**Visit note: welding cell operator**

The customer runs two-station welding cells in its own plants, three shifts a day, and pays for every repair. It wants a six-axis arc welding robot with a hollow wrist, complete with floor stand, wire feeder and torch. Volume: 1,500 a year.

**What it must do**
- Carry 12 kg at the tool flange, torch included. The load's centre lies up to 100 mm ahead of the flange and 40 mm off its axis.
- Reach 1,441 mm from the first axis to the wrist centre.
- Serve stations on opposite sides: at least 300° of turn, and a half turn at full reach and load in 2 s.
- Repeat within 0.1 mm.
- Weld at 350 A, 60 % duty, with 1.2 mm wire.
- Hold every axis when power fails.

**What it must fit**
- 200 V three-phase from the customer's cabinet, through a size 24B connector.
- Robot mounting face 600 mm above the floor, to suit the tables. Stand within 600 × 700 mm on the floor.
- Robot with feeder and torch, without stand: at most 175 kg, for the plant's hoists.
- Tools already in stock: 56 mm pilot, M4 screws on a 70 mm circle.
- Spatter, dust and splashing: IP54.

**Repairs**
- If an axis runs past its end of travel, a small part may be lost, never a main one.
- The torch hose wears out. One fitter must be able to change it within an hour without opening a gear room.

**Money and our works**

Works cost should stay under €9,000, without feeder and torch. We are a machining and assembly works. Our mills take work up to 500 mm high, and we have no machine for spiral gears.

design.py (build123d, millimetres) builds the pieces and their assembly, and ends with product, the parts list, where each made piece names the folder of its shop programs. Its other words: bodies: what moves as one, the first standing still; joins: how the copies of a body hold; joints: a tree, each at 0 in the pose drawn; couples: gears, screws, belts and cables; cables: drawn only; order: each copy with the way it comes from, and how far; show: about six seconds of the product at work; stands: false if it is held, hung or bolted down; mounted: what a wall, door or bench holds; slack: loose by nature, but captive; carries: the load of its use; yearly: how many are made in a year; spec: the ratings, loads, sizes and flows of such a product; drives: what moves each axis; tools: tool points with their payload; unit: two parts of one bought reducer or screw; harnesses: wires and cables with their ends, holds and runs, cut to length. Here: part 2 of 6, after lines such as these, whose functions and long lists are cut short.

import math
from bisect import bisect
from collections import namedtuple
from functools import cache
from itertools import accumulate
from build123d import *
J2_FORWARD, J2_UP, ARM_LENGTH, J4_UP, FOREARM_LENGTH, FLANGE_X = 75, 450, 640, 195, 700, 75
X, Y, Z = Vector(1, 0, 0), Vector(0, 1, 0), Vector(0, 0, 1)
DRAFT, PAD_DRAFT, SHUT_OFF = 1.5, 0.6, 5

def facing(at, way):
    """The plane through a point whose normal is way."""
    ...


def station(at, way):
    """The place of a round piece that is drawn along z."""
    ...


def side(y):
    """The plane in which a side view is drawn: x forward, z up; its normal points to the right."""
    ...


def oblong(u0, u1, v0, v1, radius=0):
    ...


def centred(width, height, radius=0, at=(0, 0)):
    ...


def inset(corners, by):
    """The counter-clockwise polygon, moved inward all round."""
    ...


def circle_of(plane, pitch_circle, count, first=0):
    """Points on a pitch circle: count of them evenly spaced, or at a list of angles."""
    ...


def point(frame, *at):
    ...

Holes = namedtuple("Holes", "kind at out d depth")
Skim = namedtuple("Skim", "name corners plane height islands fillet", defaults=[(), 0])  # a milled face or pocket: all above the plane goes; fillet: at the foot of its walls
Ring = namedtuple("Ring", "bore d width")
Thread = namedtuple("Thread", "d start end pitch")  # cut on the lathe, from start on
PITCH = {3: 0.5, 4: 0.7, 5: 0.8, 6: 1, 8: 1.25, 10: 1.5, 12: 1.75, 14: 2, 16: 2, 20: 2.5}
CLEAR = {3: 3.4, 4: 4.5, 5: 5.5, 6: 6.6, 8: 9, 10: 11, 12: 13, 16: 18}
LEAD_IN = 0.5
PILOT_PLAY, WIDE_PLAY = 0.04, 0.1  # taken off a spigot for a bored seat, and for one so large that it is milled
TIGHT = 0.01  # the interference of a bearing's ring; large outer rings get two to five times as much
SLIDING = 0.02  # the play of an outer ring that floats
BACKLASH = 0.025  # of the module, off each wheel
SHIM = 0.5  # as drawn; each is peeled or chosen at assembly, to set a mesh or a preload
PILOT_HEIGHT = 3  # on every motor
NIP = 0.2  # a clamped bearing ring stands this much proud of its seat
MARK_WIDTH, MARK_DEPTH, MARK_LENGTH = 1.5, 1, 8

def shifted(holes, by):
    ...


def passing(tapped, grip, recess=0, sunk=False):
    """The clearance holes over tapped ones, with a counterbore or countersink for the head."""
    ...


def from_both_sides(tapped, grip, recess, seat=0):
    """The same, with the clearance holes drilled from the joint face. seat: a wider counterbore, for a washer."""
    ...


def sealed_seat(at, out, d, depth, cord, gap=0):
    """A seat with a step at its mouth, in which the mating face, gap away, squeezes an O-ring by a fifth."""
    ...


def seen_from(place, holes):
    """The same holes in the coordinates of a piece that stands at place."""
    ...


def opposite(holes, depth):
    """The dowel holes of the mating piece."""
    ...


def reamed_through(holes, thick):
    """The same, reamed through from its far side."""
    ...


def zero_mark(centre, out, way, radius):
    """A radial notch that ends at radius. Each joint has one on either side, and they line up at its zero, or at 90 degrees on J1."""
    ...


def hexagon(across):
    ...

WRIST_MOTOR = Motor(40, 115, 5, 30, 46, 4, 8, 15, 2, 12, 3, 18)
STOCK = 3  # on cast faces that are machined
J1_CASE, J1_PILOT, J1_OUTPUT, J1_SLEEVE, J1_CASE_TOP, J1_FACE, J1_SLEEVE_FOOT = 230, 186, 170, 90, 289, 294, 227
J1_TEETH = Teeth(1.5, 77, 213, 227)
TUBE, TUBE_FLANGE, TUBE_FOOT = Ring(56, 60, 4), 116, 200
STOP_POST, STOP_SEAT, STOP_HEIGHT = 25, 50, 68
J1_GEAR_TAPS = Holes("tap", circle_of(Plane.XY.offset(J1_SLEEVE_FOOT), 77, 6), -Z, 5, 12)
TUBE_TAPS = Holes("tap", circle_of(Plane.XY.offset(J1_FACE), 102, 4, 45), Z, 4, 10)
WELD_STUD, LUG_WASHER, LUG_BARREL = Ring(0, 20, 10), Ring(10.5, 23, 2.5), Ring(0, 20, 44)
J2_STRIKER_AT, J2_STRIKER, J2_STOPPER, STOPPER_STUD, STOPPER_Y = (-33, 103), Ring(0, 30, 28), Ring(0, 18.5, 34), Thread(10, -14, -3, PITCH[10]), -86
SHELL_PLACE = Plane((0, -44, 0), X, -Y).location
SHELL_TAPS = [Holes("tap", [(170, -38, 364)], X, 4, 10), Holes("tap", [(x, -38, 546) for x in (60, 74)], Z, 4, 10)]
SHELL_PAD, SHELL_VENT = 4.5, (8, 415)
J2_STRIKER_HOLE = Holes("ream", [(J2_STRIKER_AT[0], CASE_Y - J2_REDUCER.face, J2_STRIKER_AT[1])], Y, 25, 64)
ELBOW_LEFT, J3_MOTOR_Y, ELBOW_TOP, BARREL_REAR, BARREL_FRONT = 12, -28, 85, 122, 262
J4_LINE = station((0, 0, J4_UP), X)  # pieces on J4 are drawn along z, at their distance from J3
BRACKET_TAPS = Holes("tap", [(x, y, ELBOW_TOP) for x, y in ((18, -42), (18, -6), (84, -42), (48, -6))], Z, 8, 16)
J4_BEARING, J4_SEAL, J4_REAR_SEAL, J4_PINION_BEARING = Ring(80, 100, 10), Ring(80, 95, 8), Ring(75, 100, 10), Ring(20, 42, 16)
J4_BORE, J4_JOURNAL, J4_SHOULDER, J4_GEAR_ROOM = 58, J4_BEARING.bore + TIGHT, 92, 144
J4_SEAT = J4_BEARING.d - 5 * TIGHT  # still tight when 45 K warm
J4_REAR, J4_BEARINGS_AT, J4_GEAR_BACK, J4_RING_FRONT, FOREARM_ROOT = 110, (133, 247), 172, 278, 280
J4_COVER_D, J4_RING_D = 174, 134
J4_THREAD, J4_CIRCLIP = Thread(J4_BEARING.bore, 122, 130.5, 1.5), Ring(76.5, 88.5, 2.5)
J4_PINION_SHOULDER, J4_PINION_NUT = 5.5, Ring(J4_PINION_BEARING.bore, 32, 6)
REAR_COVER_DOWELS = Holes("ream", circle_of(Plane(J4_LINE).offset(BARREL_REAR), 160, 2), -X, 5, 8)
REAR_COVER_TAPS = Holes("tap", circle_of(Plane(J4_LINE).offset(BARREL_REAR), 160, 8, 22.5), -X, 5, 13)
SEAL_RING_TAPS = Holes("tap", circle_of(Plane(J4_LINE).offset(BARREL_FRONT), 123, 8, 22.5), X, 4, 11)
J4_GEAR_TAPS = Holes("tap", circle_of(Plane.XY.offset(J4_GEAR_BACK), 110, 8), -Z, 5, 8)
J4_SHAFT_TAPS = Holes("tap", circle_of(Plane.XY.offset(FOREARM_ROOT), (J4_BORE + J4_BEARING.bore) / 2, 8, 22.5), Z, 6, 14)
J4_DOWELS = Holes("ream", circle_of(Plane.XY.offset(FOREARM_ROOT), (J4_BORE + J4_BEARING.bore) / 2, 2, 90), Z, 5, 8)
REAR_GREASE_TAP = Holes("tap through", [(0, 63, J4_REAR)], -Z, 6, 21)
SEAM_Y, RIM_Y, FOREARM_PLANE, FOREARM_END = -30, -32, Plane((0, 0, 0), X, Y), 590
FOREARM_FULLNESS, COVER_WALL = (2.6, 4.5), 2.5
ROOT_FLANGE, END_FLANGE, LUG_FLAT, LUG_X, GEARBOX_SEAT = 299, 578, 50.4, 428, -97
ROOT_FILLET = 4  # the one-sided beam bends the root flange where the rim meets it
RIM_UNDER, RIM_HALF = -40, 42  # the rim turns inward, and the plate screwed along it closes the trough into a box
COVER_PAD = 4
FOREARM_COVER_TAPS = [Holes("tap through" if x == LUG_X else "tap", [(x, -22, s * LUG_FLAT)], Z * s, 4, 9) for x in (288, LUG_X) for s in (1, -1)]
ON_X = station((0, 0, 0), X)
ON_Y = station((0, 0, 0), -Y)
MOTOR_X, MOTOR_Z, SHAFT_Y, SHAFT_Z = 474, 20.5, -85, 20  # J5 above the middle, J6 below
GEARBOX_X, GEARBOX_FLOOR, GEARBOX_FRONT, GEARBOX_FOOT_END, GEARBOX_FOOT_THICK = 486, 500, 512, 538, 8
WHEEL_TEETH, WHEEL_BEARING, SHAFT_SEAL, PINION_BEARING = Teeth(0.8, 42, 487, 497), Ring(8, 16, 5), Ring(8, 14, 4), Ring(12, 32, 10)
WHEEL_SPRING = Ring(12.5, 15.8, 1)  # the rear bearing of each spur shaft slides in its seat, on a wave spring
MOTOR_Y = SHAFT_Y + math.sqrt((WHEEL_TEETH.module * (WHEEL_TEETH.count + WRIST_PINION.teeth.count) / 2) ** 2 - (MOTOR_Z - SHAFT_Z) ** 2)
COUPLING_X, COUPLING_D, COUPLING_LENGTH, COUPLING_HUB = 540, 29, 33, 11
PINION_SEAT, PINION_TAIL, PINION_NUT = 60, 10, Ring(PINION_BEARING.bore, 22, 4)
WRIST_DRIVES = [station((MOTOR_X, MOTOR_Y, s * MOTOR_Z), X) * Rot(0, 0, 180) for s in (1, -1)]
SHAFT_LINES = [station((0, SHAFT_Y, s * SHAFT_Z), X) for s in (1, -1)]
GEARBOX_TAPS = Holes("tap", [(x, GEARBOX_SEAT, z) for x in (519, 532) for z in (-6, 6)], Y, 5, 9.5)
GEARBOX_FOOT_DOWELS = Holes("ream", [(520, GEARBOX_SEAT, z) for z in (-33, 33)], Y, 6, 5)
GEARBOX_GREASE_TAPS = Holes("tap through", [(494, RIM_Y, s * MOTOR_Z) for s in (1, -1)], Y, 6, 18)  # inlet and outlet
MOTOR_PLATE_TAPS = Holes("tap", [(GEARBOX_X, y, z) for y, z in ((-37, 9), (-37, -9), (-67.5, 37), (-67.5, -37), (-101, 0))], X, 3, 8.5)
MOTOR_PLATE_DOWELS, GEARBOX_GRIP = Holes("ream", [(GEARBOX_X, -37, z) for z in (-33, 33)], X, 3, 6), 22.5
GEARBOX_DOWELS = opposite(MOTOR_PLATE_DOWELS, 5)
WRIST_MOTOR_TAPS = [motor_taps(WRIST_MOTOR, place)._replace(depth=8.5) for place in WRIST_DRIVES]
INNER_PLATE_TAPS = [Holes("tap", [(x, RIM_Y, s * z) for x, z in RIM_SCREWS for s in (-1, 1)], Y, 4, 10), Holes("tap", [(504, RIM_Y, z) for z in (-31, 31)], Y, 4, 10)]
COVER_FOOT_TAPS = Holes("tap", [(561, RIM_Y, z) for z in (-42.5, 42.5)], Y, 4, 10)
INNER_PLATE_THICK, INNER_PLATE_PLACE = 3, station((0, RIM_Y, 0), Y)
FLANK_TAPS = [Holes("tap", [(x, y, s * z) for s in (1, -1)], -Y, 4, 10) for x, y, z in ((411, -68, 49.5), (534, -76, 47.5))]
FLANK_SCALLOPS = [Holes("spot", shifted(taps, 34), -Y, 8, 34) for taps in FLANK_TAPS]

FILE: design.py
ROOT_PLUG_TAPS = [Holes("tap", [(287, y, z)], out, 6, 8) for y, z, out in ((-47, 54, Z), (-47, -54, -Z), (46, 0, Y))]
WRIST_TAPS = Holes("tap", [(FOREARM_END, y, z) for y, z in ((-62, 28), (-62, 0), (-62, -28), (-95, 0))], -X, 5, 12)
WRIST_DOWELS = Holes("ream", [(FOREARM_END, -61, z) for z in (-14, 14)], -X, 4, 6)


def on_shafts(kind, x, out, d, depth):
    return Holes(kind, [point(line, 0, 0, x) for line in SHAFT_LINES], out, d, depth)


MOTOR_PLATE_HOLES = [
    Holes("seat", [place.position for place in WRIST_DRIVES], -X, WRIST_MOTOR.pilot, GEARBOX_X - MOTOR_X + 0.5), *WRIST_MOTOR_TAPS, MOTOR_PLATE_TAPS, MOTOR_PLATE_DOWELS,
    on_shafts("seat", GEARBOX_X, X, WHEEL_BEARING.d + SLIDING, WHEEL_BEARING.width + WHEEL_SPRING.width)]
GEARBOX_HOLES = [
    on_shafts("pocket", GEARBOX_X, -X, 37, GEARBOX_FLOOR - GEARBOX_X), Holes("pocket", [(GEARBOX_X, MOTOR_Y, s * MOTOR_Z) for s in (1, -1)], -X, 23, GEARBOX_FLOOR - GEARBOX_X),
    Holes("pocket", [(GEARBOX_X, SHAFT_Y, 0)], -X, 15, GEARBOX_FLOOR - GEARBOX_X), GEARBOX_GREASE_TAPS,
    on_shafts("seat", GEARBOX_FLOOR, -X, WHEEL_BEARING.d - TIGHT, WHEEL_BEARING.width), on_shafts("drill", GEARBOX_FLOOR, -X, 12, GEARBOX_FRONT - GEARBOX_FLOOR),
    on_shafts("seat", GEARBOX_FRONT, X, SHAFT_SEAL.d, SHAFT_SEAL.width + LEAD_IN),
    *from_both_sides(MOTOR_PLATE_TAPS, GEARBOX_GRIP, GEARBOX_FRONT - GEARBOX_X - GEARBOX_GRIP), GEARBOX_DOWELS,
    *passing(GEARBOX_TAPS, GEARBOX_FOOT_THICK), reamed_through(GEARBOX_FOOT_DOWELS, GEARBOX_FOOT_THICK), INNER_PLATE_TAPS[1]]
FOREARM_HOLES = [
    Holes("pocket", [(FOREARM_ROOT, 0, 0)], -X, J4_BORE, ROOT_FLANGE - FOREARM_ROOT + 1),
    *seen_from(ON_X.inverse(), [Holes("drill", J4_SHAFT_TAPS.at, -Z, CLEAR[J4_SHAFT_TAPS.d], ROOT_FLANGE - FOREARM_ROOT), opposite(J4_DOWELS, 9)]),
    *passing(WRIST_TAPS._replace(at=shifted(WRIST_TAPS, FOREARM_END - END_FLANGE), out=X), FOREARM_END - END_FLANGE), opposite(WRIST_DOWELS, 7),
    on_shafts("drill", FOREARM_END, X, PINION_NUT.d + 2, FOREARM_END - END_FLANGE + 4), GEARBOX_TAPS, GEARBOX_FOOT_DOWELS, INNER_PLATE_TAPS[0], *FOREARM_COVER_TAPS,
    COVER_FOOT_TAPS, *ROOT_PLUG_TAPS, *FLANK_TAPS, *FLANK_SCALLOPS]
FOREARM_SKIMS = [
    Skim("rim", oblong(235, 635, -90, 90), facing((0, RIM_Y, 0), Y), 85, [
        oblong(270, ROOT_FLANGE + ROOT_FILLET, -LUG_FLAT, LUG_FLAT), oblong(LUG_X - 10, LUG_X + 10, RIM_HALF, LUG_FLAT), oblong(LUG_X - 10, LUG_X + 10, -LUG_FLAT, -RIM_HALF)]),
    Skim("root flange", oblong(ROOT_FLANGE, ROOT_FLANGE + 48, -80, 80), facing((0, RIM_Y, 0), Y), 85, fillet=ROOT_FILLET),
    Skim("opening", oblong(ROOT_FLANGE + 22, 553, -RIM_HALF, RIM_HALF, 10.5), facing((0, RIM_UNDER - 2, 0), Y), 10),
    Skim("root screw seats", oblong(ROOT_FLANGE, ROOT_FLANGE + 24, -32, 32, 10.5), facing((0, -42, 0), Y), 10 + ROOT_FILLET),
    Skim("end screw seats", oblong(END_FLANGE - 24, END_FLANGE, -38, 38, 5.5), facing((0, -69, 0), Y), 37),
    Skim("deep screw seat", oblong(END_FLANGE - 24, END_FLANGE, -16, 16, 10.5), facing((0, -101, 0), Y), 32),
    Skim("gearbox seat", oblong(502, 552, -39, 39, 10.5), facing((0, GEARBOX_SEAT, 0), Y), STOCK),
    Skim("root face", oblong(-180, 130, -140, 140), facing((FOREARM_ROOT, 0, 0), -X), 8),
    Skim("end face", oblong(-190, 50, -140, 140), facing((FOREARM_END, 0, 0), X), 8)]

# ---------------------------------------------------------------- wrist; its origin is where J4, J5 and J6 meet
WRIST_REAR = FOREARM_END - FOREARM_LENGTH
WRIST_OUTLINE = [(WRIST_REAR - STOCK, -41, 6), (-62, -41, 30), (-30, -57, 40), (57, -57, 56), (57, 57, 56), (-30, 57, 40), (-62, 41, 30), (WRIST_REAR - STOCK, 41, 6)]
WRIST_INNER, WRIST_PARTING, WRIST_LID, WRIST_OUTER = 54, 78, 103, 107  # distances to the right of J4
WRIST_POCKET, WRIST_POCKET_DEPTH, WRIST_FACET, WRIST_FACET_RUN = oblong(-98, -80, -27, 27, 6), 4, 12, 56
J5_BEARING, J5_SEAL, J6_BEARING, J6_SEAL = Ring(70, 86, 8), Ring(75, 82, 4), Ring(60, 76, 8), Ring(65, 72, 4)
SLEEVE_SEAL, CROSS_BEARING, CROSS_SHOULDER = Ring(52, 56, 3), Ring(15, 35, 11), 21
(J5_JOURNAL, J5_SEAT), (J6_JOURNAL, J6_SEAT), (CROSS_JOURNAL, CROSS_SEAT) = ((bearing.bore + TIGHT, bearing.d - TIGHT) for bearing in (J5_BEARING, J6_BEARING, CROSS_BEARING))
# A cap centres on its bearing's outer ring and clamps it, without touching the housing.
J5_CAP, J5_CAP_CIRCLE, CAP, CAP_CIRCLE, CAP_RECESS = Ring(80, 104, 6), 95, Ring(70, 94, 6), 85, 1
RING_PROUD, CAP_GRIP, GEAR_ROOM, LID_D, LID_DOME = CAP_RECESS + NIP, 2.8, 95, 111, WRIST_LID + 7
J5_ROLLER, J6_ROLLER, J5_HUB_FACE, J5_HUB_END = WRIST_INNER + J5_CAP.width, 55, 47, 71
J5_GEAR_BACK, CROSS_BEARINGS_AT = J5_ROLLER + J5_BEARING.width, (J5_HUB_FACE - 2, J5_HUB_END - CROSS_BEARING.width)
HEAD_INSIDE, HEAD_WALL, HEAD_ROOM, HEAD_CHEEK, HEAD_BARREL, HEAD_FRONT = 25.5, 3, 78, 102, 95, 52
SLEEVE_SEAL_WALL = 1  # between that seal's seat and the mitre pinion's room
PASSAGE, FLANGE_D, FLANGE_PILOT, FLANGE_CIRCLE, MITRE_BORE = 50, 78, 56, 70, 54
MITRE_MODULE, MITRE_TEETH, MITRE_FACE, MITRE_ADDENDUM, MITRE_DEDENDUM, MITRE_ROOT_RADIUS, MITRE_BACKLASH = 3, 24, 7, 2.2, 3, 1.5, 0.015  # lapped as a pair
MITRE_HUB, MITRE_SLEEVE, J6_THREAD = 65, MITRE_BORE + 5 * TIGHT, Thread(58, 48, J6_ROLLER + NIP - 2, 1)
CROSS_PILOT_END, CROSS_SHAFT_END, CROSS_HEX = 75, 83.5, 12
J5_CAP_TAPS = Holes("tap", circle_of(side(-J5_ROLLER - RING_PROUD), J5_CAP_CIRCLE, 8), Y, 3, 7)
LID_TAPS = Holes("tap", circle_of(side(-WRIST_LID), 102, 6), -Y, 3, 8)
# The J5 stop is a soft post behind the wrist head, whose flanks meet it 1.6 degrees beyond either limit. It bears the drive's peak and the weight, 2.3 kN, at 65 MPa.
# In a run-on it bends at about 6 kN, and is then pulled out by the thread in its end and renewed
J5_STOP_HOLE, J5_POST_HEIGHT = Holes("ream", [(-67, -WRIST_INNER, 0)], Y, 16, 14), 16
J5_POST_TAP = Holes("tap", [(0, 0, J5_POST_HEIGHT)], Z, 6, 10)
WRIST_HOUSING_HOLES = [
    J5_STOP_HOLE,
    Holes("pocket", [(0, -WRIST_INNER, 0)], Y, J5_CAP.d + 0.4, J5_CAP.width + RING_PROUD),
    *sealed_seat((0, -J5_ROLLER - RING_PROUD, 0), Y, J5_SEAT, J5_BEARING.width - RING_PROUD, 1, NIP), Holes("pocket", [(0, -J5_ROLLER, 0)], Y, J5_CAP.bore + 1, 12), J5_CAP_TAPS,
    Holes("pocket", [(0, -WRIST_OUTER, 0)], -Y, 124, WRIST_OUTER - WRIST_LID), Holes("seat", [(0, -WRIST_LID, 0)], -Y, GEAR_ROOM, WRIST_LID - J5_HUB_END), LID_TAPS,
    *seen_from(Pos(FOREARM_LENGTH, 0, 0), [WRIST_TAPS, WRIST_DOWELS, on_shafts("seat", FOREARM_END, -X, PINION_BEARING.d - TIGHT, PINION_SEAT), on_shafts("drill", FOREARM_END + PINION_SEAT, -X, 19, 15)])]
WRIST_HOUSING_SKIMS = [Skim("inner face", oblong(-200, 140, -140, 140), facing((0, -WRIST_INNER, 0), Y), STOCK),
                       Skim("rear face", oblong(-190, 30, -130, 130), facing((WRIST_REAR, 0, 0), -X), STOCK + 1)]
HUB_TAPS = Holes("tap through", circle_of(Plane.XY.offset(J5_HUB_FACE), 89, [180 + 37 * k for k in range(-3, 4)]), -Z, 4, 6)
J5_GEAR_TAPS = Holes("tap", circle_of(Plane.XY.offset(J5_GEAR_BACK - NIP), 56, 8), Z, 5, 10)
J5_GEAR_DOWELS = Holes("ream", circle_of(Plane.XY.offset(J5_GEAR_BACK - NIP), 56, 2, 22.5), Z, 5, 7)
HOUSING_MARK, HUB_MARK = zero_mark((0, -WRIST_INNER, 0), Y, Z, 58), zero_mark((0, 0, WRIST_INNER - 1), Z, Y, 54)
CAP_MARK, FLANGE_MARK = (zero_mark((0, 0, z), Z, X.rotate(Axis.Z, 100), radius) for z, radius in ((CAP.width, CAP.d / 2), (FLANGE_X, FLANGE_D / 2 + 2)))
J6_CAP_TAPS = Holes("tap", circle_of(Plane(ON_X).offset(HEAD_FRONT), CAP_CIRCLE, 8, 22.5), X, 3, 8)
# A standing liner with a bell mouth keeps the torch cable off the turning flange
LINER_SLEEVE, LINER_END, BELL_RADIUS, BELL_WALL, BELL_FLANGE = PASSAGE - 1, FLANGE_X - 5, 8, 1.8, Ring(0, 93, 2.2)
LINER_TAPS = Holes("tap", circle_of(Plane(ON_X).offset(HEAD_INSIDE), CAP_CIRCLE, [0, 112, -112]), -X, 3, 8)
HEAD_GREASE_TAPS = [Holes("tap through", [(37, 0, s * HEAD_BARREL / 2)], Z * s, 6, 9) for s in (1, -1)]  # inlet and outlet
HEAD_HOLES = [
    *sealed_seat((0, -J5_HUB_FACE, 0), -Y, HEAD_ROOM, J5_HUB_FACE - SLEEVE_SEAL.d / 2 - SLEEVE_SEAL_WALL, 1),
    *sealed_seat((HEAD_FRONT, 0, 0), X, HEAD_ROOM, HEAD_FRONT - HEAD_INSIDE - HEAD_WALL, 1),
    Holes("seat", [(HEAD_INSIDE + HEAD_WALL, 0, 0)], X, SLEEVE_SEAL.d, HEAD_WALL + 0.5), J6_CAP_TAPS, LINER_TAPS, *HEAD_GREASE_TAPS,
    *seen_from(ON_Y.inverse(), from_both_sides(HUB_TAPS, 14.5, 7))]
HEAD_SKIMS = [Skim("inner faces", oblong(-90, HEAD_INSIDE, -90, 90), facing((0, -HEAD_INSIDE, 0), Y), 78),
              Skim("hub face", oblong(-140, 140, -140, 140), side(-J5_HUB_FACE), 6),
              Skim("front face", oblong(-140, 140, -140, 140), facing((HEAD_FRONT, 0, 0), X), 6)]
J5_CAP_HOLES, CAP_HOLES = (passing(Holes("tap", circle_of(Plane.XY.offset(-CAP_RECESS), circle, 8, first), Z, 3, 0), CAP_RECESS + CAP_GRIP, CAP.width - CAP_GRIP)
                           for circle, first in ((J5_CAP_CIRCLE, 0), (CAP_CIRCLE, 22.5)))
FLANGE_TAPS = Holes("tap through", circle_of(Plane.XY.offset(FLANGE_X), FLANGE_CIRCLE, 8), Z, 4, 5.5)
FLANGE_DOWEL = Holes("ream through", circle_of(Plane.XY.offset(FLANGE_X), FLANGE_CIRCLE, [22.5]), Z, 4, 5.5)
# The mitre ring is warmed to 150 C, slips on, and is turned until it drops over six flats on the flange's collar; it shrinks tight on the sleeve
MITRE_COLLAR, MITRE_FLATS = Ring(MITRE_BORE, 56.7, 3.5), 54.3
FLANGE_FLATS = Skim("flats", oblong(-55, 55, -55, 55), Plane((0, 0, J6_THREAD.start), X, -Z), MITRE_COLLAR.width, [hexagon(MITRE_FLATS)])
MITRE_SOCKET = Skim("hexagon", [(u, v, 10.5) for u, v, _ in hexagon(MITRE_FLATS + WIDE_PLAY)], Plane.XY.offset(J6_THREAD.start - MITRE_COLLAR.width - 0.3), MITRE_COLLAR.width + 0.3)
LID_GREASE_TAP, LID_OUTLET_TAP = (Holes("tap through", [(x, 0, LID_DOME)], Z, 6, 7) for x in (0, 30))

# ---------------------------------------------------------------- welding gear
FEEDER, FEEDER_DOOR = (-285, -85, -99, 28, 100, 284), 44
BRACKET_X, BRACKET_Y, BRACKET_THICK, BRACKET_LEG = (-305, 98), (-70, 22), 4, 21
FEEDER_TAPS = Holes("tap", [(x, y, FEEDER[4]) for x in (-270, -105) for y in (-48, 0)], -Z, 6, 12)
FEEDER_TERMINAL = Plane((FEEDER[1] + WELD_STUD.width, -60, 140), Z, X).location
FEEDER_BUSH, INSULATING_WASHER, FEEDER_WASHER = 10, Ring(6.4, 18, 3), Ring(6.4, 12, 1.6)
BRACKET_SIDE_HOLES = (-190, -145, -100, -10, 35)
BRACKET_NOTCH = oblong(30, BRACKET_X[1] + 1, 50, ELBOW_TOP - BRACKET_THICK - 0.5)  # over the striker of the J3 stop
BRACKET_SLOT = oblong(-66, -58, -48, 0, 3.9)
# A standing tube takes the torch cable through J4; the wrist motors' cables wind round its outside
GUIDE_TUBE, GUIDE_START, STAY_X, STAY_THICK = Ring(33, 35, 220), 60, 68, 6
GUIDE_BUSH, BUSH_SOCKET, BUSH_FLARE = Ring(31, 38, 12), 6, 25  # at both ends the cable runs over a trumpet of nylon
# A post on the stay's arm holds the harness where it divides for the feeder
STAY_FOOT, STAY_ARM, STAY_TIE = ELBOW_TOP + BRACKET_THICK - J4_UP, -92, 36
GUIDE_STAY = [(-20, STAY_FOOT, 0), (12, STAY_FOOT, 0), (17, -12, 0), (-17, -12, 0), (-18, -36, 6), (STAY_ARM + 18, -20, 10),
              (STAY_ARM + 16, STAY_TIE + 8, 7), (STAY_ARM, STAY_TIE + 8, 7), (STAY_ARM, -35, 20), (-19, -58, 10)]
STAY_POST_TAP, STAY_POST_LENGTH = Holes("tap through", [(STAY_ARM + 8, STAY_TIE, 0)], -Z, 6, STAY_THICK), 35
INSULATOR_END, MOUNT_END, MOUNT_D, SENSOR_SPIGOT, SENSOR_FLANGE, SENSOR_END = 89, 157, 79, 50, 165, 285
MOUNT_TAPS = Holes("tap through", circle_of(Plane.XY.offset(INSULATOR_END), 68, 4, 45), Z, 4, INSULATOR_END - FLANGE_X)
# From the flange to the neck, each joint has a pilot and a dowel
MOUNT_DOWEL = Holes("ream", circle_of(Plane.XY.offset(INSULATOR_END), 68, [202.5]), Z, 4, 5)
SENSOR_TAPS = Holes("tap", circle_of(Plane.XY.offset(MOUNT_END), FLANGE_CIRCLE, 4), Z, 4, 11)
SENSOR_DOWEL = Holes("ream", circle_of(Plane.XY.offset(MOUNT_END), 68, [22.5]), Z, 4, 5)
INSULATOR_HOLES = [*passing(FLANGE_TAPS._replace(at=FLANGE_TAPS.at[::2]), 7, 7), opposite(FLANGE_DOWEL, 6), MOUNT_TAPS, MOUNT_DOWEL]
# The neck is a current tube in a PTFE sleeve in a dead steel jacket (IEC 60974-7). The plug is silver-soldered to the bare tube; jacket, collar, nut, sleeve
# and tube are slid together while they are straight, and only then is the neck bent as one
NECK, NECK_INSULATION, NECK_JACKET = Ring(10, 16, 0), Ring(16.2, 17.9, 0), Ring(18, 20, 0)
NECK_START, NECK_STRAIGHT, NECK_RADIUS, NECK_BEND, NECK_TAIL = 235, 270, 80, 36, 24
NECK_END = Pos(NECK_START + NECK_STRAIGHT, 0, -NECK_RADIUS) * Rot(0, NECK_BEND, 0) * Pos(NECK_TAIL, 0, NECK_RADIUS) * Rot(0, 90, 0)
NECK_UNBENT = NECK_START + NECK_STRAIGHT + NECK_RADIUS * math.radians(NECK_BEND) + NECK_TAIL  # where the tube ends before it is bent
JACKET_START, JACKET_SHORT = 256, 4  # both ends keep their distance from live metal
NECK_COLLAR, COLLAR_START = Ring(NECK_JACKET.d + 0.1, 25, 60), 270
NECK_THREAD, NECK_THREAD_DEPTH, SENSOR_REAR, TORCH_PLUG_END = 12, 16, 147, 45
TORCH_PLUG_D = 26  # with the switch's lead beside it, the plug passes the guide bushes when the cable is changed
# A union nut draws the neck's cone, which carries the current, into the torch body; an O-ring on its nose holds the gas
SOCKET_FLOOR, NECK_CONE, NECK_SHOULDER, UNION_THREAD = 214, [(18, 226), (22, 240)], 248, Thread(36, 222, 240, 1.5)
NECK_DOWEL = Holes("ream", [(0, 13.5, UNION_THREAD.end)], Z, 3, 5)
# The power pin turns in the torch body, so J6 doesn't twist the cable. An insulating ring nut behind its collar keeps it in, inside the mount
SWIVEL, SWIVEL_COLLAR, SWIVEL_THREAD, SWIVEL_NUT = Ring(8, 30, 62), Ring(26, 35, 3), Thread(40, SENSOR_REAR, MOUNT_END, 1.5), Ring(34, 48, 5)
AIR_INLET, AIR_INLET_ANGLE = 39, -140  # the plugged port for blowing out the nozzle
SWIVEL_GROOVE = (Ring(SWIVEL.d - 3.2, SWIVEL.d + 1, 2.65), 190)
LINER, TIP_REAR = Ring(1.5, 4, 0), 27
HOOD_GLANDS, HOOD_LEVERS, HOOD_END = (-24, 24), (-38, 38), 114

# ---------------------------------------------------------------- half sections (diameter, z) of the turned pieces and their holes
J1_GEAR_SECTION = [(TUBE.d + 3, J1_TEETH.start), (118.5, J1_TEETH.start), (118.5, J1_TEETH.end), (100, J1_TEETH.end), (100, J1_TEETH.end + 3),
                   (J1_SLEEVE, J1_TEETH.end + 3), (J1_SLEEVE, J1_SLEEVE_FOOT), (TUBE.d + 3, J1_SLEEVE_FOOT)]
J1_GEAR_HOLES = passing(J1_GEAR_TAPS, 8, 6)
TUBE_SECTION = [(TUBE.bore, TUBE_FOOT), (TUBE.d, TUBE_FOOT), (TUBE.d, J1_FACE - 7), (J1_SLEEVE, J1_FACE - 7), (J1_SLEEVE, J1_FACE), (TUBE_FLANGE, J1_FACE),
                (TUBE_FLANGE, J1_FACE + TUBE.width), (TUBE.bore + 6, J1_FACE + TUBE.width), (TUBE.bore, J1_FACE + 1)]
TUBE_GROOVE = (Ring(J1_SLEEVE - 3.1, J1_SLEEVE + 1, 2.65), J1_FACE - 5)
TUBE_HOLES = passing(TUBE_TAPS, TUBE.width, sunk=True)
STOP_POST_SECTION = [(0, -STOP_SEAT), (STOP_POST + 3 * TIGHT, -STOP_SEAT), (STOP_POST + 3 * TIGHT, 0), (STOP_POST, 2), (STOP_POST, STOP_HEIGHT), (0, STOP_HEIGHT)]
J5_POST_SHANK = J5_STOP_HOLE.d + 3 * TIGHT
J5_POST_SECTION = [(0, -J5_STOP_HOLE.depth), (J5_POST_SHANK, -J5_STOP_HOLE.depth), (J5_POST_SHANK, 0), (J5_STOP_HOLE.d, 2), (J5_STOP_HOLE.d, J5_POST_HEIGHT), (0, J5_POST_HEIGHT)]
J2_STRIKER_SHANK = J2_STRIKER_HOLE.d + 5 * TIGHT
J2_STRIKER_SECTION = [(0, 2 - J2_STRIKER_HOLE.depth), (J2_STRIKER_SHANK, 2 - J2_STRIKER_HOLE.depth), (J2_STRIKER_SHANK, 0), (J2_STRIKER.d, 0), (J2_STRIKER.d, J2_STRIKER.width), (0, J2_STRIKER.width)]
J2_STOPPER_SECTION = [(0, STOPPER_STUD.start), (STOPPER_STUD.d - 2, STOPPER_STUD.start), (STOPPER_STUD.d, STOPPER_STUD.start + 1), (STOPPER_STUD.d, 0),
                      (J2_STOPPER.d, 0), (J2_STOPPER.d, J2_STOPPER.width), (0, J2_STOPPER.width)]
STOPPER_RELIEF = (Ring(7.7, STOPPER_STUD.d + 1, -STOPPER_STUD.end), STOPPER_STUD.end)
STOPPER_HEX = Skim("hexagon", oblong(-40, 40, -40, 40), Plane.XY.offset(J2_STOPPER.width - 8), 8, [hexagon(17)])
J4_REAR_SHOULDER, J4_CIRCLIP_AT = (x + J4_BEARING.width for x in J4_BEARINGS_AT)
J4_RELIEF = (Ring(J4_THREAD.d - 2.3, J4_THREAD.d + 1, 2.65), J4_THREAD.end)
J4_SHAFT_GROOVES = [J4_RELIEF, (J4_CIRCLIP, J4_CIRCLIP_AT)]
J4_SHAFT_SECTION = [(J4_BORE + 8, J4_REAR), (J4_REAR_SEAL.bore, J4_REAR), (J4_REAR_SEAL.bore, J4_THREAD.start), (J4_THREAD.d, J4_THREAD.start), (J4_THREAD.d, J4_THREAD.end + 1),
                    (J4_JOURNAL, J4_THREAD.end + 2), (J4_JOURNAL, J4_REAR_SHOULDER + 2), (86, J4_REAR_SHOULDER + 2), (86, J4_GEAR_BACK - 10),
                    (122, J4_GEAR_BACK - 10), (122, J4_GEAR_BACK), (J4_SHOULDER - PILOT_PLAY, J4_GEAR_BACK), (J4_SHOULDER - PILOT_PLAY, 183), (84, 187), (84, J4_BEARINGS_AT[1] - 2),
                    (J4_JOURNAL, J4_BEARINGS_AT[1] - 2), (J4_JOURNAL, FOREARM_ROOT), (J4_BORE, FOREARM_ROOT), (J4_BORE, J4_REAR + 6)]
J4_NUT_THREAD = J4_THREAD._replace(start=J4_THREAD.start + 1, end=J4_BEARINGS_AT[0])
J4_NUT_SECTION = [(J4_THREAD.d, J4_NUT_THREAD.start), (96, J4_NUT_THREAD.start), (96, J4_NUT_THREAD.end - 1), (88, J4_NUT_THREAD.end - 1), (88, J4_NUT_THREAD.end), (J4_THREAD.d, J4_NUT_THREAD.end)]
J4_NUT_HOLES = Holes("dimple", circle_of(Plane.XY.offset(J4_NUT_THREAD.start), 88, 4), -Z, 4, 4)  # for a pin spanner
J4_SHAFT_HOLES = [J4_SHAFT_TAPS, J4_DOWELS, *passing(J4_GEAR_TAPS, 10)]
REAR_COVER_SECTION = [(J4_SEAT, J4_REAR), (J4_COVER_D - 6, J4_REAR), (J4_COVER_D, J4_REAR + 3), (J4_COVER_D, BARREL_REAR), (J4_GEAR_ROOM - WIDE_PLAY, BARREL_REAR),
                      (J4_GEAR_ROOM - WIDE_PLAY, BARREL_REAR + 9), (118, BARREL_REAR + 9), (118, J4_REAR_SHOULDER + 5), (J4_SHOULDER, J4_REAR_SHOULDER + 5),
                      (J4_SHOULDER, J4_REAR_SHOULDER), (J4_SEAT, J4_REAR_SHOULDER)]
REAR_COVER_GROOVE = (Ring(J4_GEAR_ROOM - 3.2, J4_GEAR_ROOM + 1, 2.65), BARREL_REAR + 3.5)
REAR_COVER_HOLES = [*seen_from(J4_LINE, [*passing(REAR_COVER_TAPS, 6.5, 5.5), reamed_through(REAR_COVER_DOWELS, BARREL_REAR - J4_REAR)]), REAR_GREASE_TAP]
SEAL_RING_NOSE, SEAL_RING_FLOOR = BARREL_FRONT - 4, J4_RING_FRONT - J4_SEAL.width - 1
SEAL_RING_SECTION = [(J4_SHOULDER, SEAL_RING_NOSE), (J4_SEAT - PILOT_PLAY, SEAL_RING_NOSE), (J4_SEAT - PILOT_PLAY, BARREL_FRONT), (J4_RING_D, BARREL_FRONT),
                     (J4_RING_D, J4_RING_FRONT), (J4_SEAL.d, J4_RING_FRONT), (J4_SEAL.d, SEAL_RING_FLOOR), (J4_SHOULDER, SEAL_RING_FLOOR)]
SEAL_RING_HOLES = seen_from(J4_LINE, passing(SEAL_RING_TAPS, 11.5, 4.5))
WHEEL_JOURNAL, WHEEL_HUB = WHEEL_BEARING.bore, 10.4  # shaft steel, ground j5 as sold
WHEEL_BORE = WHEEL_JOURNAL - 2 * TIGHT
WHEEL_SECTION = [(WHEEL_BORE, GEARBOX_X), (WHEEL_HUB, GEARBOX_X), (WHEEL_HUB, WHEEL_TEETH.start), (35.2, WHEEL_TEETH.start), (35.2, WHEEL_TEETH.end),
                 (WHEEL_HUB, WHEEL_TEETH.end), (WHEEL_HUB, GEARBOX_FLOOR), (WHEEL_BORE, GEARBOX_FLOOR)]
DRIVE_SHAFT_START = GEARBOX_X - WHEEL_BEARING.width
DRIVE_SHAFT = Ring(0, WHEEL_JOURNAL, COUPLING_X + COUPLING_HUB - DRIVE_SHAFT_START)
# Each pair of angular contact bearings stands back to back. Its nut or screw tightens through a spacer, so that the balls get only the preload ground into the rings.
BEARING_SPACER = Ring(26, PINION_BEARING.d - 0.1, PINION_SEAT - 2 * (PINION_BEARING.width + SHIM))
INNER_SPACER = Ring(PINION_BEARING.bore + 0.1, 17, BEARING_SPACER.width)
CROSS_SPACER = Ring(CROSS_BEARING.bore + 0.1, CROSS_SHOULDER, CROSS_BEARINGS_AT[1] - CROSS_BEARINGS_AT[0] - CROSS_BEARING.width)
THRUST_RING = Ring(36, J4_PINION_BEARING.d - 0.2, J4_PINION_SHOULDER - SHIM - PILOT_HEIGHT)
LID_SECTION = [(86, WRIST_LID - 5), (GEAR_ROOM - PILOT_PLAY, WRIST_LID - 5), (GEAR_ROOM - PILOT_PLAY, WRIST_LID), (LID_D, WRIST_LID), (LID_D, WRIST_LID + 4), (93, WRIST_LID + 4),
               (80, LID_DOME), (0, LID_DOME), (0, WRIST_LID), (86, WRIST_LID)]
LID_GROOVE = (Ring(GEAR_ROOM - 2.4, GEAR_ROOM + 1, 2), WRIST_LID - 3.5)

LID_HOLES = [*seen_from(ON_Y, passing(LID_TAPS, 4, sunk=True)), LID_GREASE_TAP, LID_OUTLET_TAP]
J5_CAP_SECTION, CAP_SECTION = (
    [(seal.d, 0), (bearing.d + PILOT_PLAY, 0), (bearing.d + PILOT_PLAY, -CAP_RECESS), (cap.d, -CAP_RECESS), (cap.d, cap.width), (cap.bore, cap.width), (cap.bore, cap.width - 1.5), (seal.d, cap.width - 1.5)]
    for cap, bearing, seal in ((J5_CAP, J5_BEARING, J5_SEAL), (CAP, J6_BEARING, J6_SEAL)))
J5_GEAR_PILOT, J5_GEAR_WEB = 42, 5
J5_HUB_SECTION = [(CROSS_SEAT, J5_HUB_FACE - 2), (70, J5_HUB_FACE - 2), (70, J5_HUB_FACE - 3.5), (HEAD_ROOM - PILOT_PLAY, J5_HUB_FACE - 3.5),
                  (HEAD_ROOM - PILOT_PLAY, J5_HUB_FACE), (99, J5_HUB_FACE), (99, WRIST_INNER - 1),
                  (J5_SEAL.bore, WRIST_INNER - 1), (J5_SEAL.bore, J5_ROLLER), (J5_JOURNAL, J5_ROLLER), (J5_JOURNAL, J5_GEAR_BACK - NIP),
                  (J5_GEAR_PILOT - PILOT_PLAY, J5_GEAR_BACK - NIP), (J5_GEAR_PILOT - PILOT_PLAY, J5_HUB_END), (CROSS_SEAT, J5_HUB_END),
                  (CROSS_SEAT, CROSS_BEARINGS_AT[1]), (29, CROSS_BEARINGS_AT[1]), (29, CROSS_BEARINGS_AT[1] - CROSS_SPACER.width), (CROSS_SEAT, CROSS_BEARINGS_AT[1] - CROSS_SPACER.width)]
J6_CAP = J6_ROLLER + J6_BEARING.width
J6_RING_FACE, J6_RING_STEP = J6_CAP - RING_PROUD, J6_CAP - CAP_RECESS - 0.8
BEARING_RING_SECTION = [(CAP.bore + 1, HEAD_FRONT - 3), (HEAD_ROOM - PILOT_PLAY, HEAD_FRONT - 3), (HEAD_ROOM - PILOT_PLAY, HEAD_FRONT), (CAP.d, HEAD_FRONT), (CAP.d, J6_RING_FACE),
                        (J6_BEARING.d + 2.8, J6_RING_FACE), (J6_BEARING.d + 2.8, J6_RING_STEP), (J6_SEAT, J6_RING_STEP), (J6_SEAT, J6_ROLLER), (CAP.bore + 1, J6_ROLLER)]
BEARING_RING_HOLES = seen_from(ON_X, passing(J6_CAP_TAPS, J6_RING_FACE - HEAD_FRONT))
FLANGE_SECTION = [(PASSAGE, HEAD_INSIDE), (SLEEVE_SEAL.bore, HEAD_INSIDE), (SLEEVE_SEAL.bore, 31), (MITRE_SLEEVE, 33), (MITRE_SLEEVE, J6_THREAD.start - MITRE_COLLAR.width),
                  (MITRE_COLLAR.d, J6_THREAD.start - MITRE_COLLAR.width), (MITRE_COLLAR.d, J6_THREAD.start),
                  (J6_THREAD.d, J6_THREAD.start), (J6_THREAD.d, J6_ROLLER + NIP), (J6_JOURNAL, J6_ROLLER + NIP),
                  (J6_JOURNAL, J6_CAP), (J6_SEAL.bore, J6_CAP), (J6_SEAL.bore, FLANGE_X - FLANGE_TAPS.depth), (FLANGE_D, FLANGE_X - FLANGE_TAPS.depth), (FLANGE_D, FLANGE_X),
                  (FLANGE_PILOT, FLANGE_X), (FLANGE_PILOT, FLANGE_X - 4), (PASSAGE, FLANGE_X - 4)]
J6_RELIEF = (Ring(J6_THREAD.d - 1.6, J6_THREAD.d + 1, 2), J6_THREAD.end)
J6_NUT_THREAD, J6_NUT_D = J6_THREAD._replace(start=J6_THREAD.start + 0.5, end=J6_ROLLER), 66
J6_NUT_SECTION = [(J6_THREAD.d, J6_NUT_THREAD.start), (J6_NUT_D, J6_NUT_THREAD.start), (J6_NUT_D, J6_ROLLER), (J6_THREAD.d, J6_ROLLER)]
J6_NUT_HOLES = [Holes("dimple", [Vector(0, 0, 51.5) + way * (J6_NUT_D / 2)], way, 3, 2) for way in (X, Y, -X, -Y)]  # for a hook spanner
CROSS_FLATS = Skim("hexagon", oblong(-24, 24, -24, 24), Plane.XY.offset(CROSS_PILOT_END), CROSS_SHAFT_END - CROSS_PILOT_END, [hexagon(CROSS_HEX)])
CROSS_SHAFT_TAP = Holes("tap", [(0, 0, CROSS_SHAFT_END)], Z, 6, 16)
INSULATOR_PILOT = FLANGE_PILOT - PILOT_PLAY
INSULATOR_SECTION = [(48, FLANGE_X - 3), (INSULATOR_PILOT, FLANGE_X - 3), (INSULATOR_PILOT, FLANGE_X), (MOUNT_D, FLANGE_X), (MOUNT_D, INSULATOR_END),
                     (INSULATOR_PILOT, INSULATOR_END), (INSULATOR_PILOT, INSULATOR_END + 3), (48, INSULATOR_END + 3)]
MOUNT_SECTION = [(FLANGE_PILOT, INSULATOR_END), (MOUNT_D, INSULATOR_END), (MOUNT_D, MOUNT_END), (SENSOR_SPIGOT, MOUNT_END), (SENSOR_SPIGOT, INSULATOR_END + 4), (FLANGE_PILOT, INSULATOR_END + 4)]
MOUNT_GROOVES = [(Ring(MOUNT_D - 1.4, MOUNT_D + 1, 2), z) for z in (100, 144)]
MOUNT_RECESS = Skim("recess", oblong(-5, 5, 104, 124, 3.5), side(2 - MOUNT_D / 2), 2)
MOUNT_HOLES = [*from_both_sides(MOUNT_TAPS, 30, MOUNT_END - INSULATOR_END - 30), opposite(MOUNT_DOWEL, 6), SENSOR_TAPS, SENSOR_DOWEL]
NECK_PLUG_SECTION = [(NECK.bore, SOCKET_FLOOR + 1), (NECK.d - 0.1, SOCKET_FLOOR + 1), (NECK.d - 0.1, NECK_CONE[0][1]), *NECK_CONE, (NECK_CONE[1][0], NECK_SHOULDER - 6),
                     (33, NECK_SHOULDER - 6), (33, NECK_SHOULDER), (NECK.d + 0.1, NECK_SHOULDER), (NECK.d + 0.1, NECK_START), (NECK.bore, NECK_START)]
NECK_PLUG_GROOVE, NECK_PLUG_HOLE = (Ring(NECK.d - 2.4, NECK.d + 1, 2), 219), reamed_through(NECK_DOWEL, NECK_SHOULDER - UNION_THREAD.end)
COLLAR_SECTION = [(NECK_COLLAR.bore, 0), (NECK_COLLAR.d, 0), (NECK_COLLAR.d, 22), (NECK_COLLAR.d - 3, NECK_COLLAR.width), (NECK_COLLAR.bore, NECK_COLLAR.width)]
FEEDER_INSULATOR_SECTION = [(6.6, 0.4 - BRACKET_THICK), (FEEDER_BUSH - 0.3, 0.4 - BRACKET_THICK), (FEEDER_BUSH - 0.3, 0), (24, 0), (24, FEEDER[4] - ELBOW_TOP - BRACKET_THICK), (6.6, FEEDER[4] - ELBOW_TOP - BRACKET_THICK)]
BRACKET_TOP_HOLES = [*passing(BRACKET_TAPS, BRACKET_THICK), Holes("drill", [(x, y, ELBOW_TOP + BRACKET_THICK) for x, y, _ in FEEDER_TAPS.at], Z, FEEDER_BUSH, BRACKET_THICK),
                     Holes("drill", [(x, y, ELBOW_TOP + BRACKET_THICK) for x in (-222, -152) for y in (-48, 0)], Z, CLEAR[6], BRACKET_THICK)]
BRACKET_LEG_HOLES = [Holes("drill", [(x, y, ELBOW_TOP - 10) for x in BRACKET_SIDE_HOLES if s > 0 or x < BRACKET_NOTCH[0][0]],
                           Y * s, 6, BRACKET_THICK) for y, s in zip(BRACKET_Y, (-1, 1))]
SHELL_HOLES = seen_from(SHELL_PLACE, [passing(taps, SHELL_PAD)[0] for taps in SHELL_TAPS])
FOREARM_COVER_HOLES = [*(passing(taps, COVER_PAD)[0] for taps in FOREARM_COVER_TAPS), *passing(COVER_FOOT_TAPS, INNER_PLATE_THICK + COVER_WALL)]


# ---------------------------------------------------------------- sketches and bodies that many pieces use
def corner_arcs(corners):
    """Start, middle and end of the arc at each corner (u, v, radius) of a polygon."""
    points, arcs = [Vector(c[0], c[1]) for c in corners], []
    for k, corner in enumerate(corners):
        p, radius = points[k], corner[2] if len(corner) > 2 else 0
        a, b = (points[k - 1] - p).normalized(), (points[(k + 1) % len(points)] - p).normalized()
        half = math.acos(a.dot(b)) / 2
        run = radius / math.tan(half)
        arcs.append((p + a * run, p + (a + b).normalized() * (radius / math.sin(half) - radius), p + b * run) if radius else (p, p, p))
    return arcs


def outline(corners, plane=Plane.XY):
    """A polygon with rounded corners (u, v, radius)."""
    arcs, edges = corner_arcs(corners), []
    for (a, m, b), following in zip(arcs, arcs[1:] + arcs[:1]):
        if (a - b).length > 1e-6:
            edges.append(Edge.make_three_point_arc(a, m, b))
        if (following[0] - b).length > 1e-6:
            edges.append(Edge.make_line(b, following[0]))
    face = Face(Wire(edges))
    return plane * (face if face.normal_at().Z > 0 else -face)


def block(x0, x1, y0, y1, z0, z1):
    return Solid.make_box(x1 - x0, y1 - y0, z1 - z0, Plane((x0, y0, z0)))


def rod(d, at, way, length, draft=0):
    """A cylinder, or with draft a cone, from a point along way."""
    if draft:
        return Solid.make_cone(d / 2, d / 2 - length * math.tan(math.radians(draft)), length, facing(at, way))
    return Solid.make_cylinder(d / 2, length, facing(at, way))


def prism(corners, plane, height):
    return Solid.extrude(outline(corners, plane), plane.z_dir * height)


def tapered(root, tip, plane, height, edge=0):
    """A body from one outline to another, its far edge rounded."""
    solid = Solid.make_loft([outline(root, plane).outer_wire(), outline(tip, plane.offset(height)).outer_wire()], True)
    return solid.fillet(edge, [e for e in solid.edges() if abs(plane.to_local_coords(e @ 0.5).Z - height) < 1e-3]) if edge else solid


def drafted(corners, plane, *heights, edge=0, draft=DRAFT):
    """An outline on the parting, drawn to one side or both with draft."""
    halves = [tapered(corners, inset(corners, abs(h) * math.tan(math.radians(draft))), plane, h, edge) for h in heights]
    return halves[0].fuse(halves[1]) if halves[1:] else halves[0]


def inside_corners(part):
    """The edges at which two faces meet in a hollow corner."""
    normals = {}
    for face in part.faces():
        for edge in face.edges():
            normals.setdefault(edge, []).append(face.normal_at(edge @ 0.5))
    return [edge for edge, (a, *others) in normals.items() for b in others if a.dot(b) < 0.9 and part.solid().is_inside(edge @ 0.5 + (a - b).normalized() * 0.3)]


def half_section(profile, plane=Plane.XY):
    """The half section (diameter, z, radius) of a round body on the plane's normal."""
    return outline([(p[0] / 2, *p[1:]) for p in profile], Plane(plane.origin, plane.x_dir, -plane.y_dir))


def spun(profile, plane=Plane.XY):
    return Solid.revolve(half_section(profile, plane), 360, Axis(plane.origin, plane.z_dir))


def cup_outside(cup):
    return tapered(cup.root, cup.tip, Plane.XY, cup.height, cup.edge)


def cup_inside(cup):
    return tapered(inset(cup.root, cup.wall), inset(cup.tip, cup.wall), Plane.XY, cup.height - math.copysign(cup.wall, cup.height), cup.edge - cup.wall)


def cross_section(x, y0, y1, z0, z1, n, mid, slope, half_only):
    """The outline across X at x: y0 to y1 wide at height mid, z0 to z1 high. n: 2 an ellipse, 3 full, 6 nearly square; (above, below) if they differ. Both halves lean in from mid by slope, the draft."""
    y, half, edges = (y0 + y1) / 2, (y1 - y0) / 2, []
    for high, power in zip((z1 - mid, z0 - mid), n if isinstance(n, tuple) else (n, n)):
        if abs(high) < 1e-6:
            edges.append(Edge.make_line((x, y1, mid), (x, y0, mid)))
            continue
        lean = min(slope * abs(high), 0.6 * half)
        turns = [k * math.pi / 400 for k in range(401)]
        rise = [abs(math.sin(t)) ** (2 / power) if 0 < k < 400 else 0 for k, t in enumerate(turns)]
        fine = [Vector(x, y + (half - lean * r) * math.copysign(abs(math.cos(t)) ** (2 / power), math.cos(t)), mid + high * r) for t, r in zip(turns, rise)]
        run = [0, *accumulate((b - a).length for a, b in zip(fine, fine[1:]))]
        spots = [(bisect(run, s := run[-1] * k / 12) - 1, s) for k in range(1, 12)]
        points = [fine[0], *(fine[i] + (fine[i + 1] - fine[i]) * ((s - run[i]) / (run[i + 1] - run[i])) for i, s in spots), fine[-1]]
        ways = [Vector(0, -lean, way * high).normalized() * (run[-1] / 12) for way in (1, -1)]
        edges.append(Edge.make_spline(points, ways, parameters=list(range(13)), scale=False))
    return Wire([edges[half_only < 0], Edge.make_line((x, y0, mid), (x, y1, mid))] if half_only else edges)


def rounded(s, depth, how):
    """Rows that close the end s over depth: a "dome", a barrel about "y" or "z" (which narrows at its tip, for draft), or "flat" with an edge of that radius."""
    x, y0, y1, z0, z1, n, mid = s
    y, out = (y0 + y1) / 2, []
    for f in (0.12, 0.2, 0.3, 0.4, 0.5, 0.6, 0.7, 0.8, 0.87, 0.93, 0.97, 0.99, 1):
        fy, fz = {"dome": (f, f), "y": (1, f), "z": (f, 1 - (1 - f) ** 4 * 1.3), "flat": (1, 1)}[how]
        edge = abs(depth) * (1 - f) * (how == "flat")
        out.append((x + depth * (1 - math.sqrt(1 - f * f)), y + (y0 - y) * fy + edge, y + (y1 - y) * fy - edge, mid + (z0 - mid) * fz + edge, mid + (z1 - mid) * fz - edge, n, mid))
    return out


def even(rows):
    """Rows at even steps, on curves that pass through the given ones and never overshoot them: a loft through uneven sections bulges."""
    flat = [(*r[:5], *(r[5] if isinstance(r[5], tuple) else (r[5], r[5])), r[6]) for r in rows]
    steps = [math.hypot(b[0] - a[0], max(abs(v - u) for u, v in zip(a[1:5], b[1:5]))) for a, b in zip(flat, flat[1:])]
    rates = [[(v - u) / h for u, v in zip(a, b)] for a, b, h in zip(flat, flat[1:], steps)]
    slopes = [rates[0], *([2 * p * q / (p + q) if p * q > 0 else 0 for p, q in zip(a, b)] for a, b in zip(rates, rates[1:])), rates[-1]]
    out, count = [], min(max(round(sum(steps) / 15), 20), 40)
    for i in range(count):
        s, k = i * sum(steps) / (count - 1), 0
        while k < len(steps) - 1 and s > steps[k]:
            s, k = s - steps[k], k + 1
        t, h = s / steps[k], steps[k]
        r = [(1 + 2 * t) * (1 - t) ** 2 * a + t * (1 - t) ** 2 * h * p + t * t * (3 - 2 * t) * b + t * t * (t - 1) * h * q for a, b, p, q in zip(flat[k], flat[k + 1], slopes[k], slopes[k + 1])]
        out.append((*r[:5], (r[5], r[6]), r[7]))
    return out


def body(rows, start=None, end=None, at=Plane.XY, half=0):
    """A smooth solid along X through rows (x, y0, y1, z0, z1, n, mid). start, end: (depth, how) closes that end round. half: 1 or -1 keeps what lies above or below mid."""
    if start:
        rows = rounded(rows[0], *start) + rows[1:]
    if end:
        rows = rows[:-1] + rounded(rows[-1], -end[0], end[1])[::-1]
    rows = even(rows)
    near = [(rows[max(k - 1, 0)], rows[min(k + 1, len(rows) - 1)]) for k in range(len(rows))]
    steep = [min(math.hypot(1, max(abs(b[1] - a[1]), abs(b[2] - a[2])) / (b[0] - a[0])), 4) for a, b in near]
    return Solid.make_loft([at * cross_section(*r, math.tan(math.radians(DRAFT)) * s, half) for r, s in zip(rows, steep)])


def hole_section(holes):
    """Half section of one hole, from its mouth down."""
    kind, _, _, d, depth = holes
    if kind == "sink":
        return [(0, 0), (d, 0), (0, -d / 2)]
    if kind == "dimple":
        return [(0, 0), (d, 0), (d, -depth), (0, -depth - 0.3 * d)]
    if kind == "seat":
        return [(0, 0), (d + 2 * LEAD_IN, 0), (d, -LEAD_IN), (d, -depth), (0, -depth)]
    if kind in ("tap", "ream"):
        core, deep = drilled_first(holes)
        return [(0, 0), (d, 0), (d, -depth), (core, -depth), (core, -deep), (0, -deep - core / 2 * math.tan(math.radians(20)))]
    return [(0, 0), (d, 0), (d, -depth), (0, -depth)]


def drilled_first(holes):
    """Diameter and depth of the drill that goes before a tap or reamer."""
    if holes.kind.startswith("tap"):
        return holes.d - PITCH[holes.d], holes.depth + 2 * PITCH[holes.d]
    return round(holes.d) - 0.25 if holes.d > 13 else holes.d - 0.2, holes.depth + 1


def drill(*tables):
    """Cuts tables of holes into the part that is being built."""
    for holes in tables:
        cutter = spun(hole_section(holes))
        add([station(p, holes.out) * cutter for p in holes.at], mode=Mode.SUBTRACT, clean=False)


def engrave(*marks):
    for start, end, out in marks:
        slot = centred(MARK_LENGTH + MARK_WIDTH, MARK_WIDTH, MARK_WIDTH / 2)
        add(prism(slot, Plane((start + end) / 2, end - start, out), -MARK_DEPTH), mode=Mode.SUBTRACT, clean=False)


def skim_body(cut):
    room = prism(cut.corners, cut.plane, cut.height + 0.5)
    if cut.fillet:
        room = room.fillet(cut.fillet, room.edges().group_by(Axis(cut.plane.origin, cut.plane.z_dir))[0])
    return room.cut(*(prism(island, cut.plane.offset(-1), cut.height + 3) for island in cut.islands)) if cut.islands else room


def skim(*cuts):
    """Mills faces and pockets on the part that is being built."""
    for cut in cuts:
        add(skim_body(cut), mode=Mode.SUBTRACT, clean=False)


def chamfered(profile, size=LEAD_IN):
    """The counter-clockwise half section (diameter, z) with a lead-in at each square outer corner."""
    points, out, ends = [Vector(d / 2, z) for d, z in profile], [], [end(z for _, z in profile) for end in (min, max)]
    for k, p in enumerate(points):
        a, b = p - points[k - 1], points[(k + 1) % len(points)] - p
        c = min(size, 0.3 * a.length, 0.3 * b.length)
        square = a.normalized().cross(b.normalized()).Z > 0.999 and c > 0.1 and p.X > (0 if p.Y in ends else 3.5)
        out += [p - a.normalized() * c, p + b.normalized() * c] if square else [p]
    return [(2 * p.X, p.Y) for p in out]


def turned(profile):
    """Revolves a half section about z."""
    revolve(half_section(chamfered(profile)), Axis.Z)


def ring_section(ring, z=0):
    return [(ring.bore, z), (ring.d, z), (ring.d, z + ring.width), (ring.bore, z + ring.width)]


def groove(ring, z):
    revolve(half_section(ring_section(ring, z)), Axis.Z, mode=Mode.SUBTRACT)


def tip_diameter(teeth):
    return teeth.module * (teeth.count + 2)


def half_tooth(module, count, radius, thinner):
    """Half the angle that a 20 degree involute tooth takes up at a radius."""
    pitch, pressure = module * count / 2, math.radians(20)
    angle = math.acos(min(pitch * math.cos(pressure) / radius, 1))
    return (math.pi * module / 2 - thinner) / (2 * pitch) + math.tan(pressure) - pressure - math.tan(angle) + angle


def gear_face(teeth, z, larger=0):
    """The outline of a spur gear, with a tooth on +x."""
    m, n = teeth.module, teeth.count
    pitch = m * n / 2
    low = max(pitch - 0.85 * m, pitch * math.cos(math.radians(20)))
    flank = [(r + larger, half_tooth(m, n, r, BACKLASH * m - 2 * larger)) for r in (low, pitch, pitch + m)]
    root = min(flank[0][1] + 0.36 * m / low, 0.94 * math.pi / n)
    flank = [(pitch - 1.25 * m + larger, root), (pitch - 1.11 * m + larger, flank[0][1] + 0.33 * (root - flank[0][1])), *flank]
    edges = []
    for k in range(n):
        up, down, following = ([(r * math.cos(t := 2 * math.pi * j / n + s * a), r * math.sin(t), z) for r, a in flank] for j, s in ((k, -1), (k, 1), (k + 1, -1)))
        edges += [Edge.make_three_point_arc(*up[:3]), Edge.make_three_point_arc(*up[2:]), Edge.make_line(up[4], down[4]),
                  Edge.make_three_point_arc(*down[:1:-1]), Edge.make_three_point_arc(*down[2::-1]), Edge.make_line(down[0], following[0])]
    return Face(Wire(edges))


def cut_teeth(teeth):
    gaps = Face(Wire.make_circle(tip_diameter(teeth) / 2 + 1, Plane.XY.offset(teeth.start))) - gear_face(teeth, teeth.start)
    extrude(gaps, teeth.end - teeth.start, dir=Z, mode=Mode.SUBTRACT)


def flat_plate(corners, thick, *holes):
    with BuildPart() as plate:
        extrude(outline(corners), thick)
        drill(*holes)
    return plate.part


def box_tube(size, wall, length):
    with BuildPart() as tube:
        with BuildSketch():
            RectangleRounded(*size, 2 * wall)
            RectangleRounded(size[0] - 2 * wall, size[1] - 2 * wall, wall, mode=Mode.SUBTRACT)
        extrude(amount=length)
    return tube.part
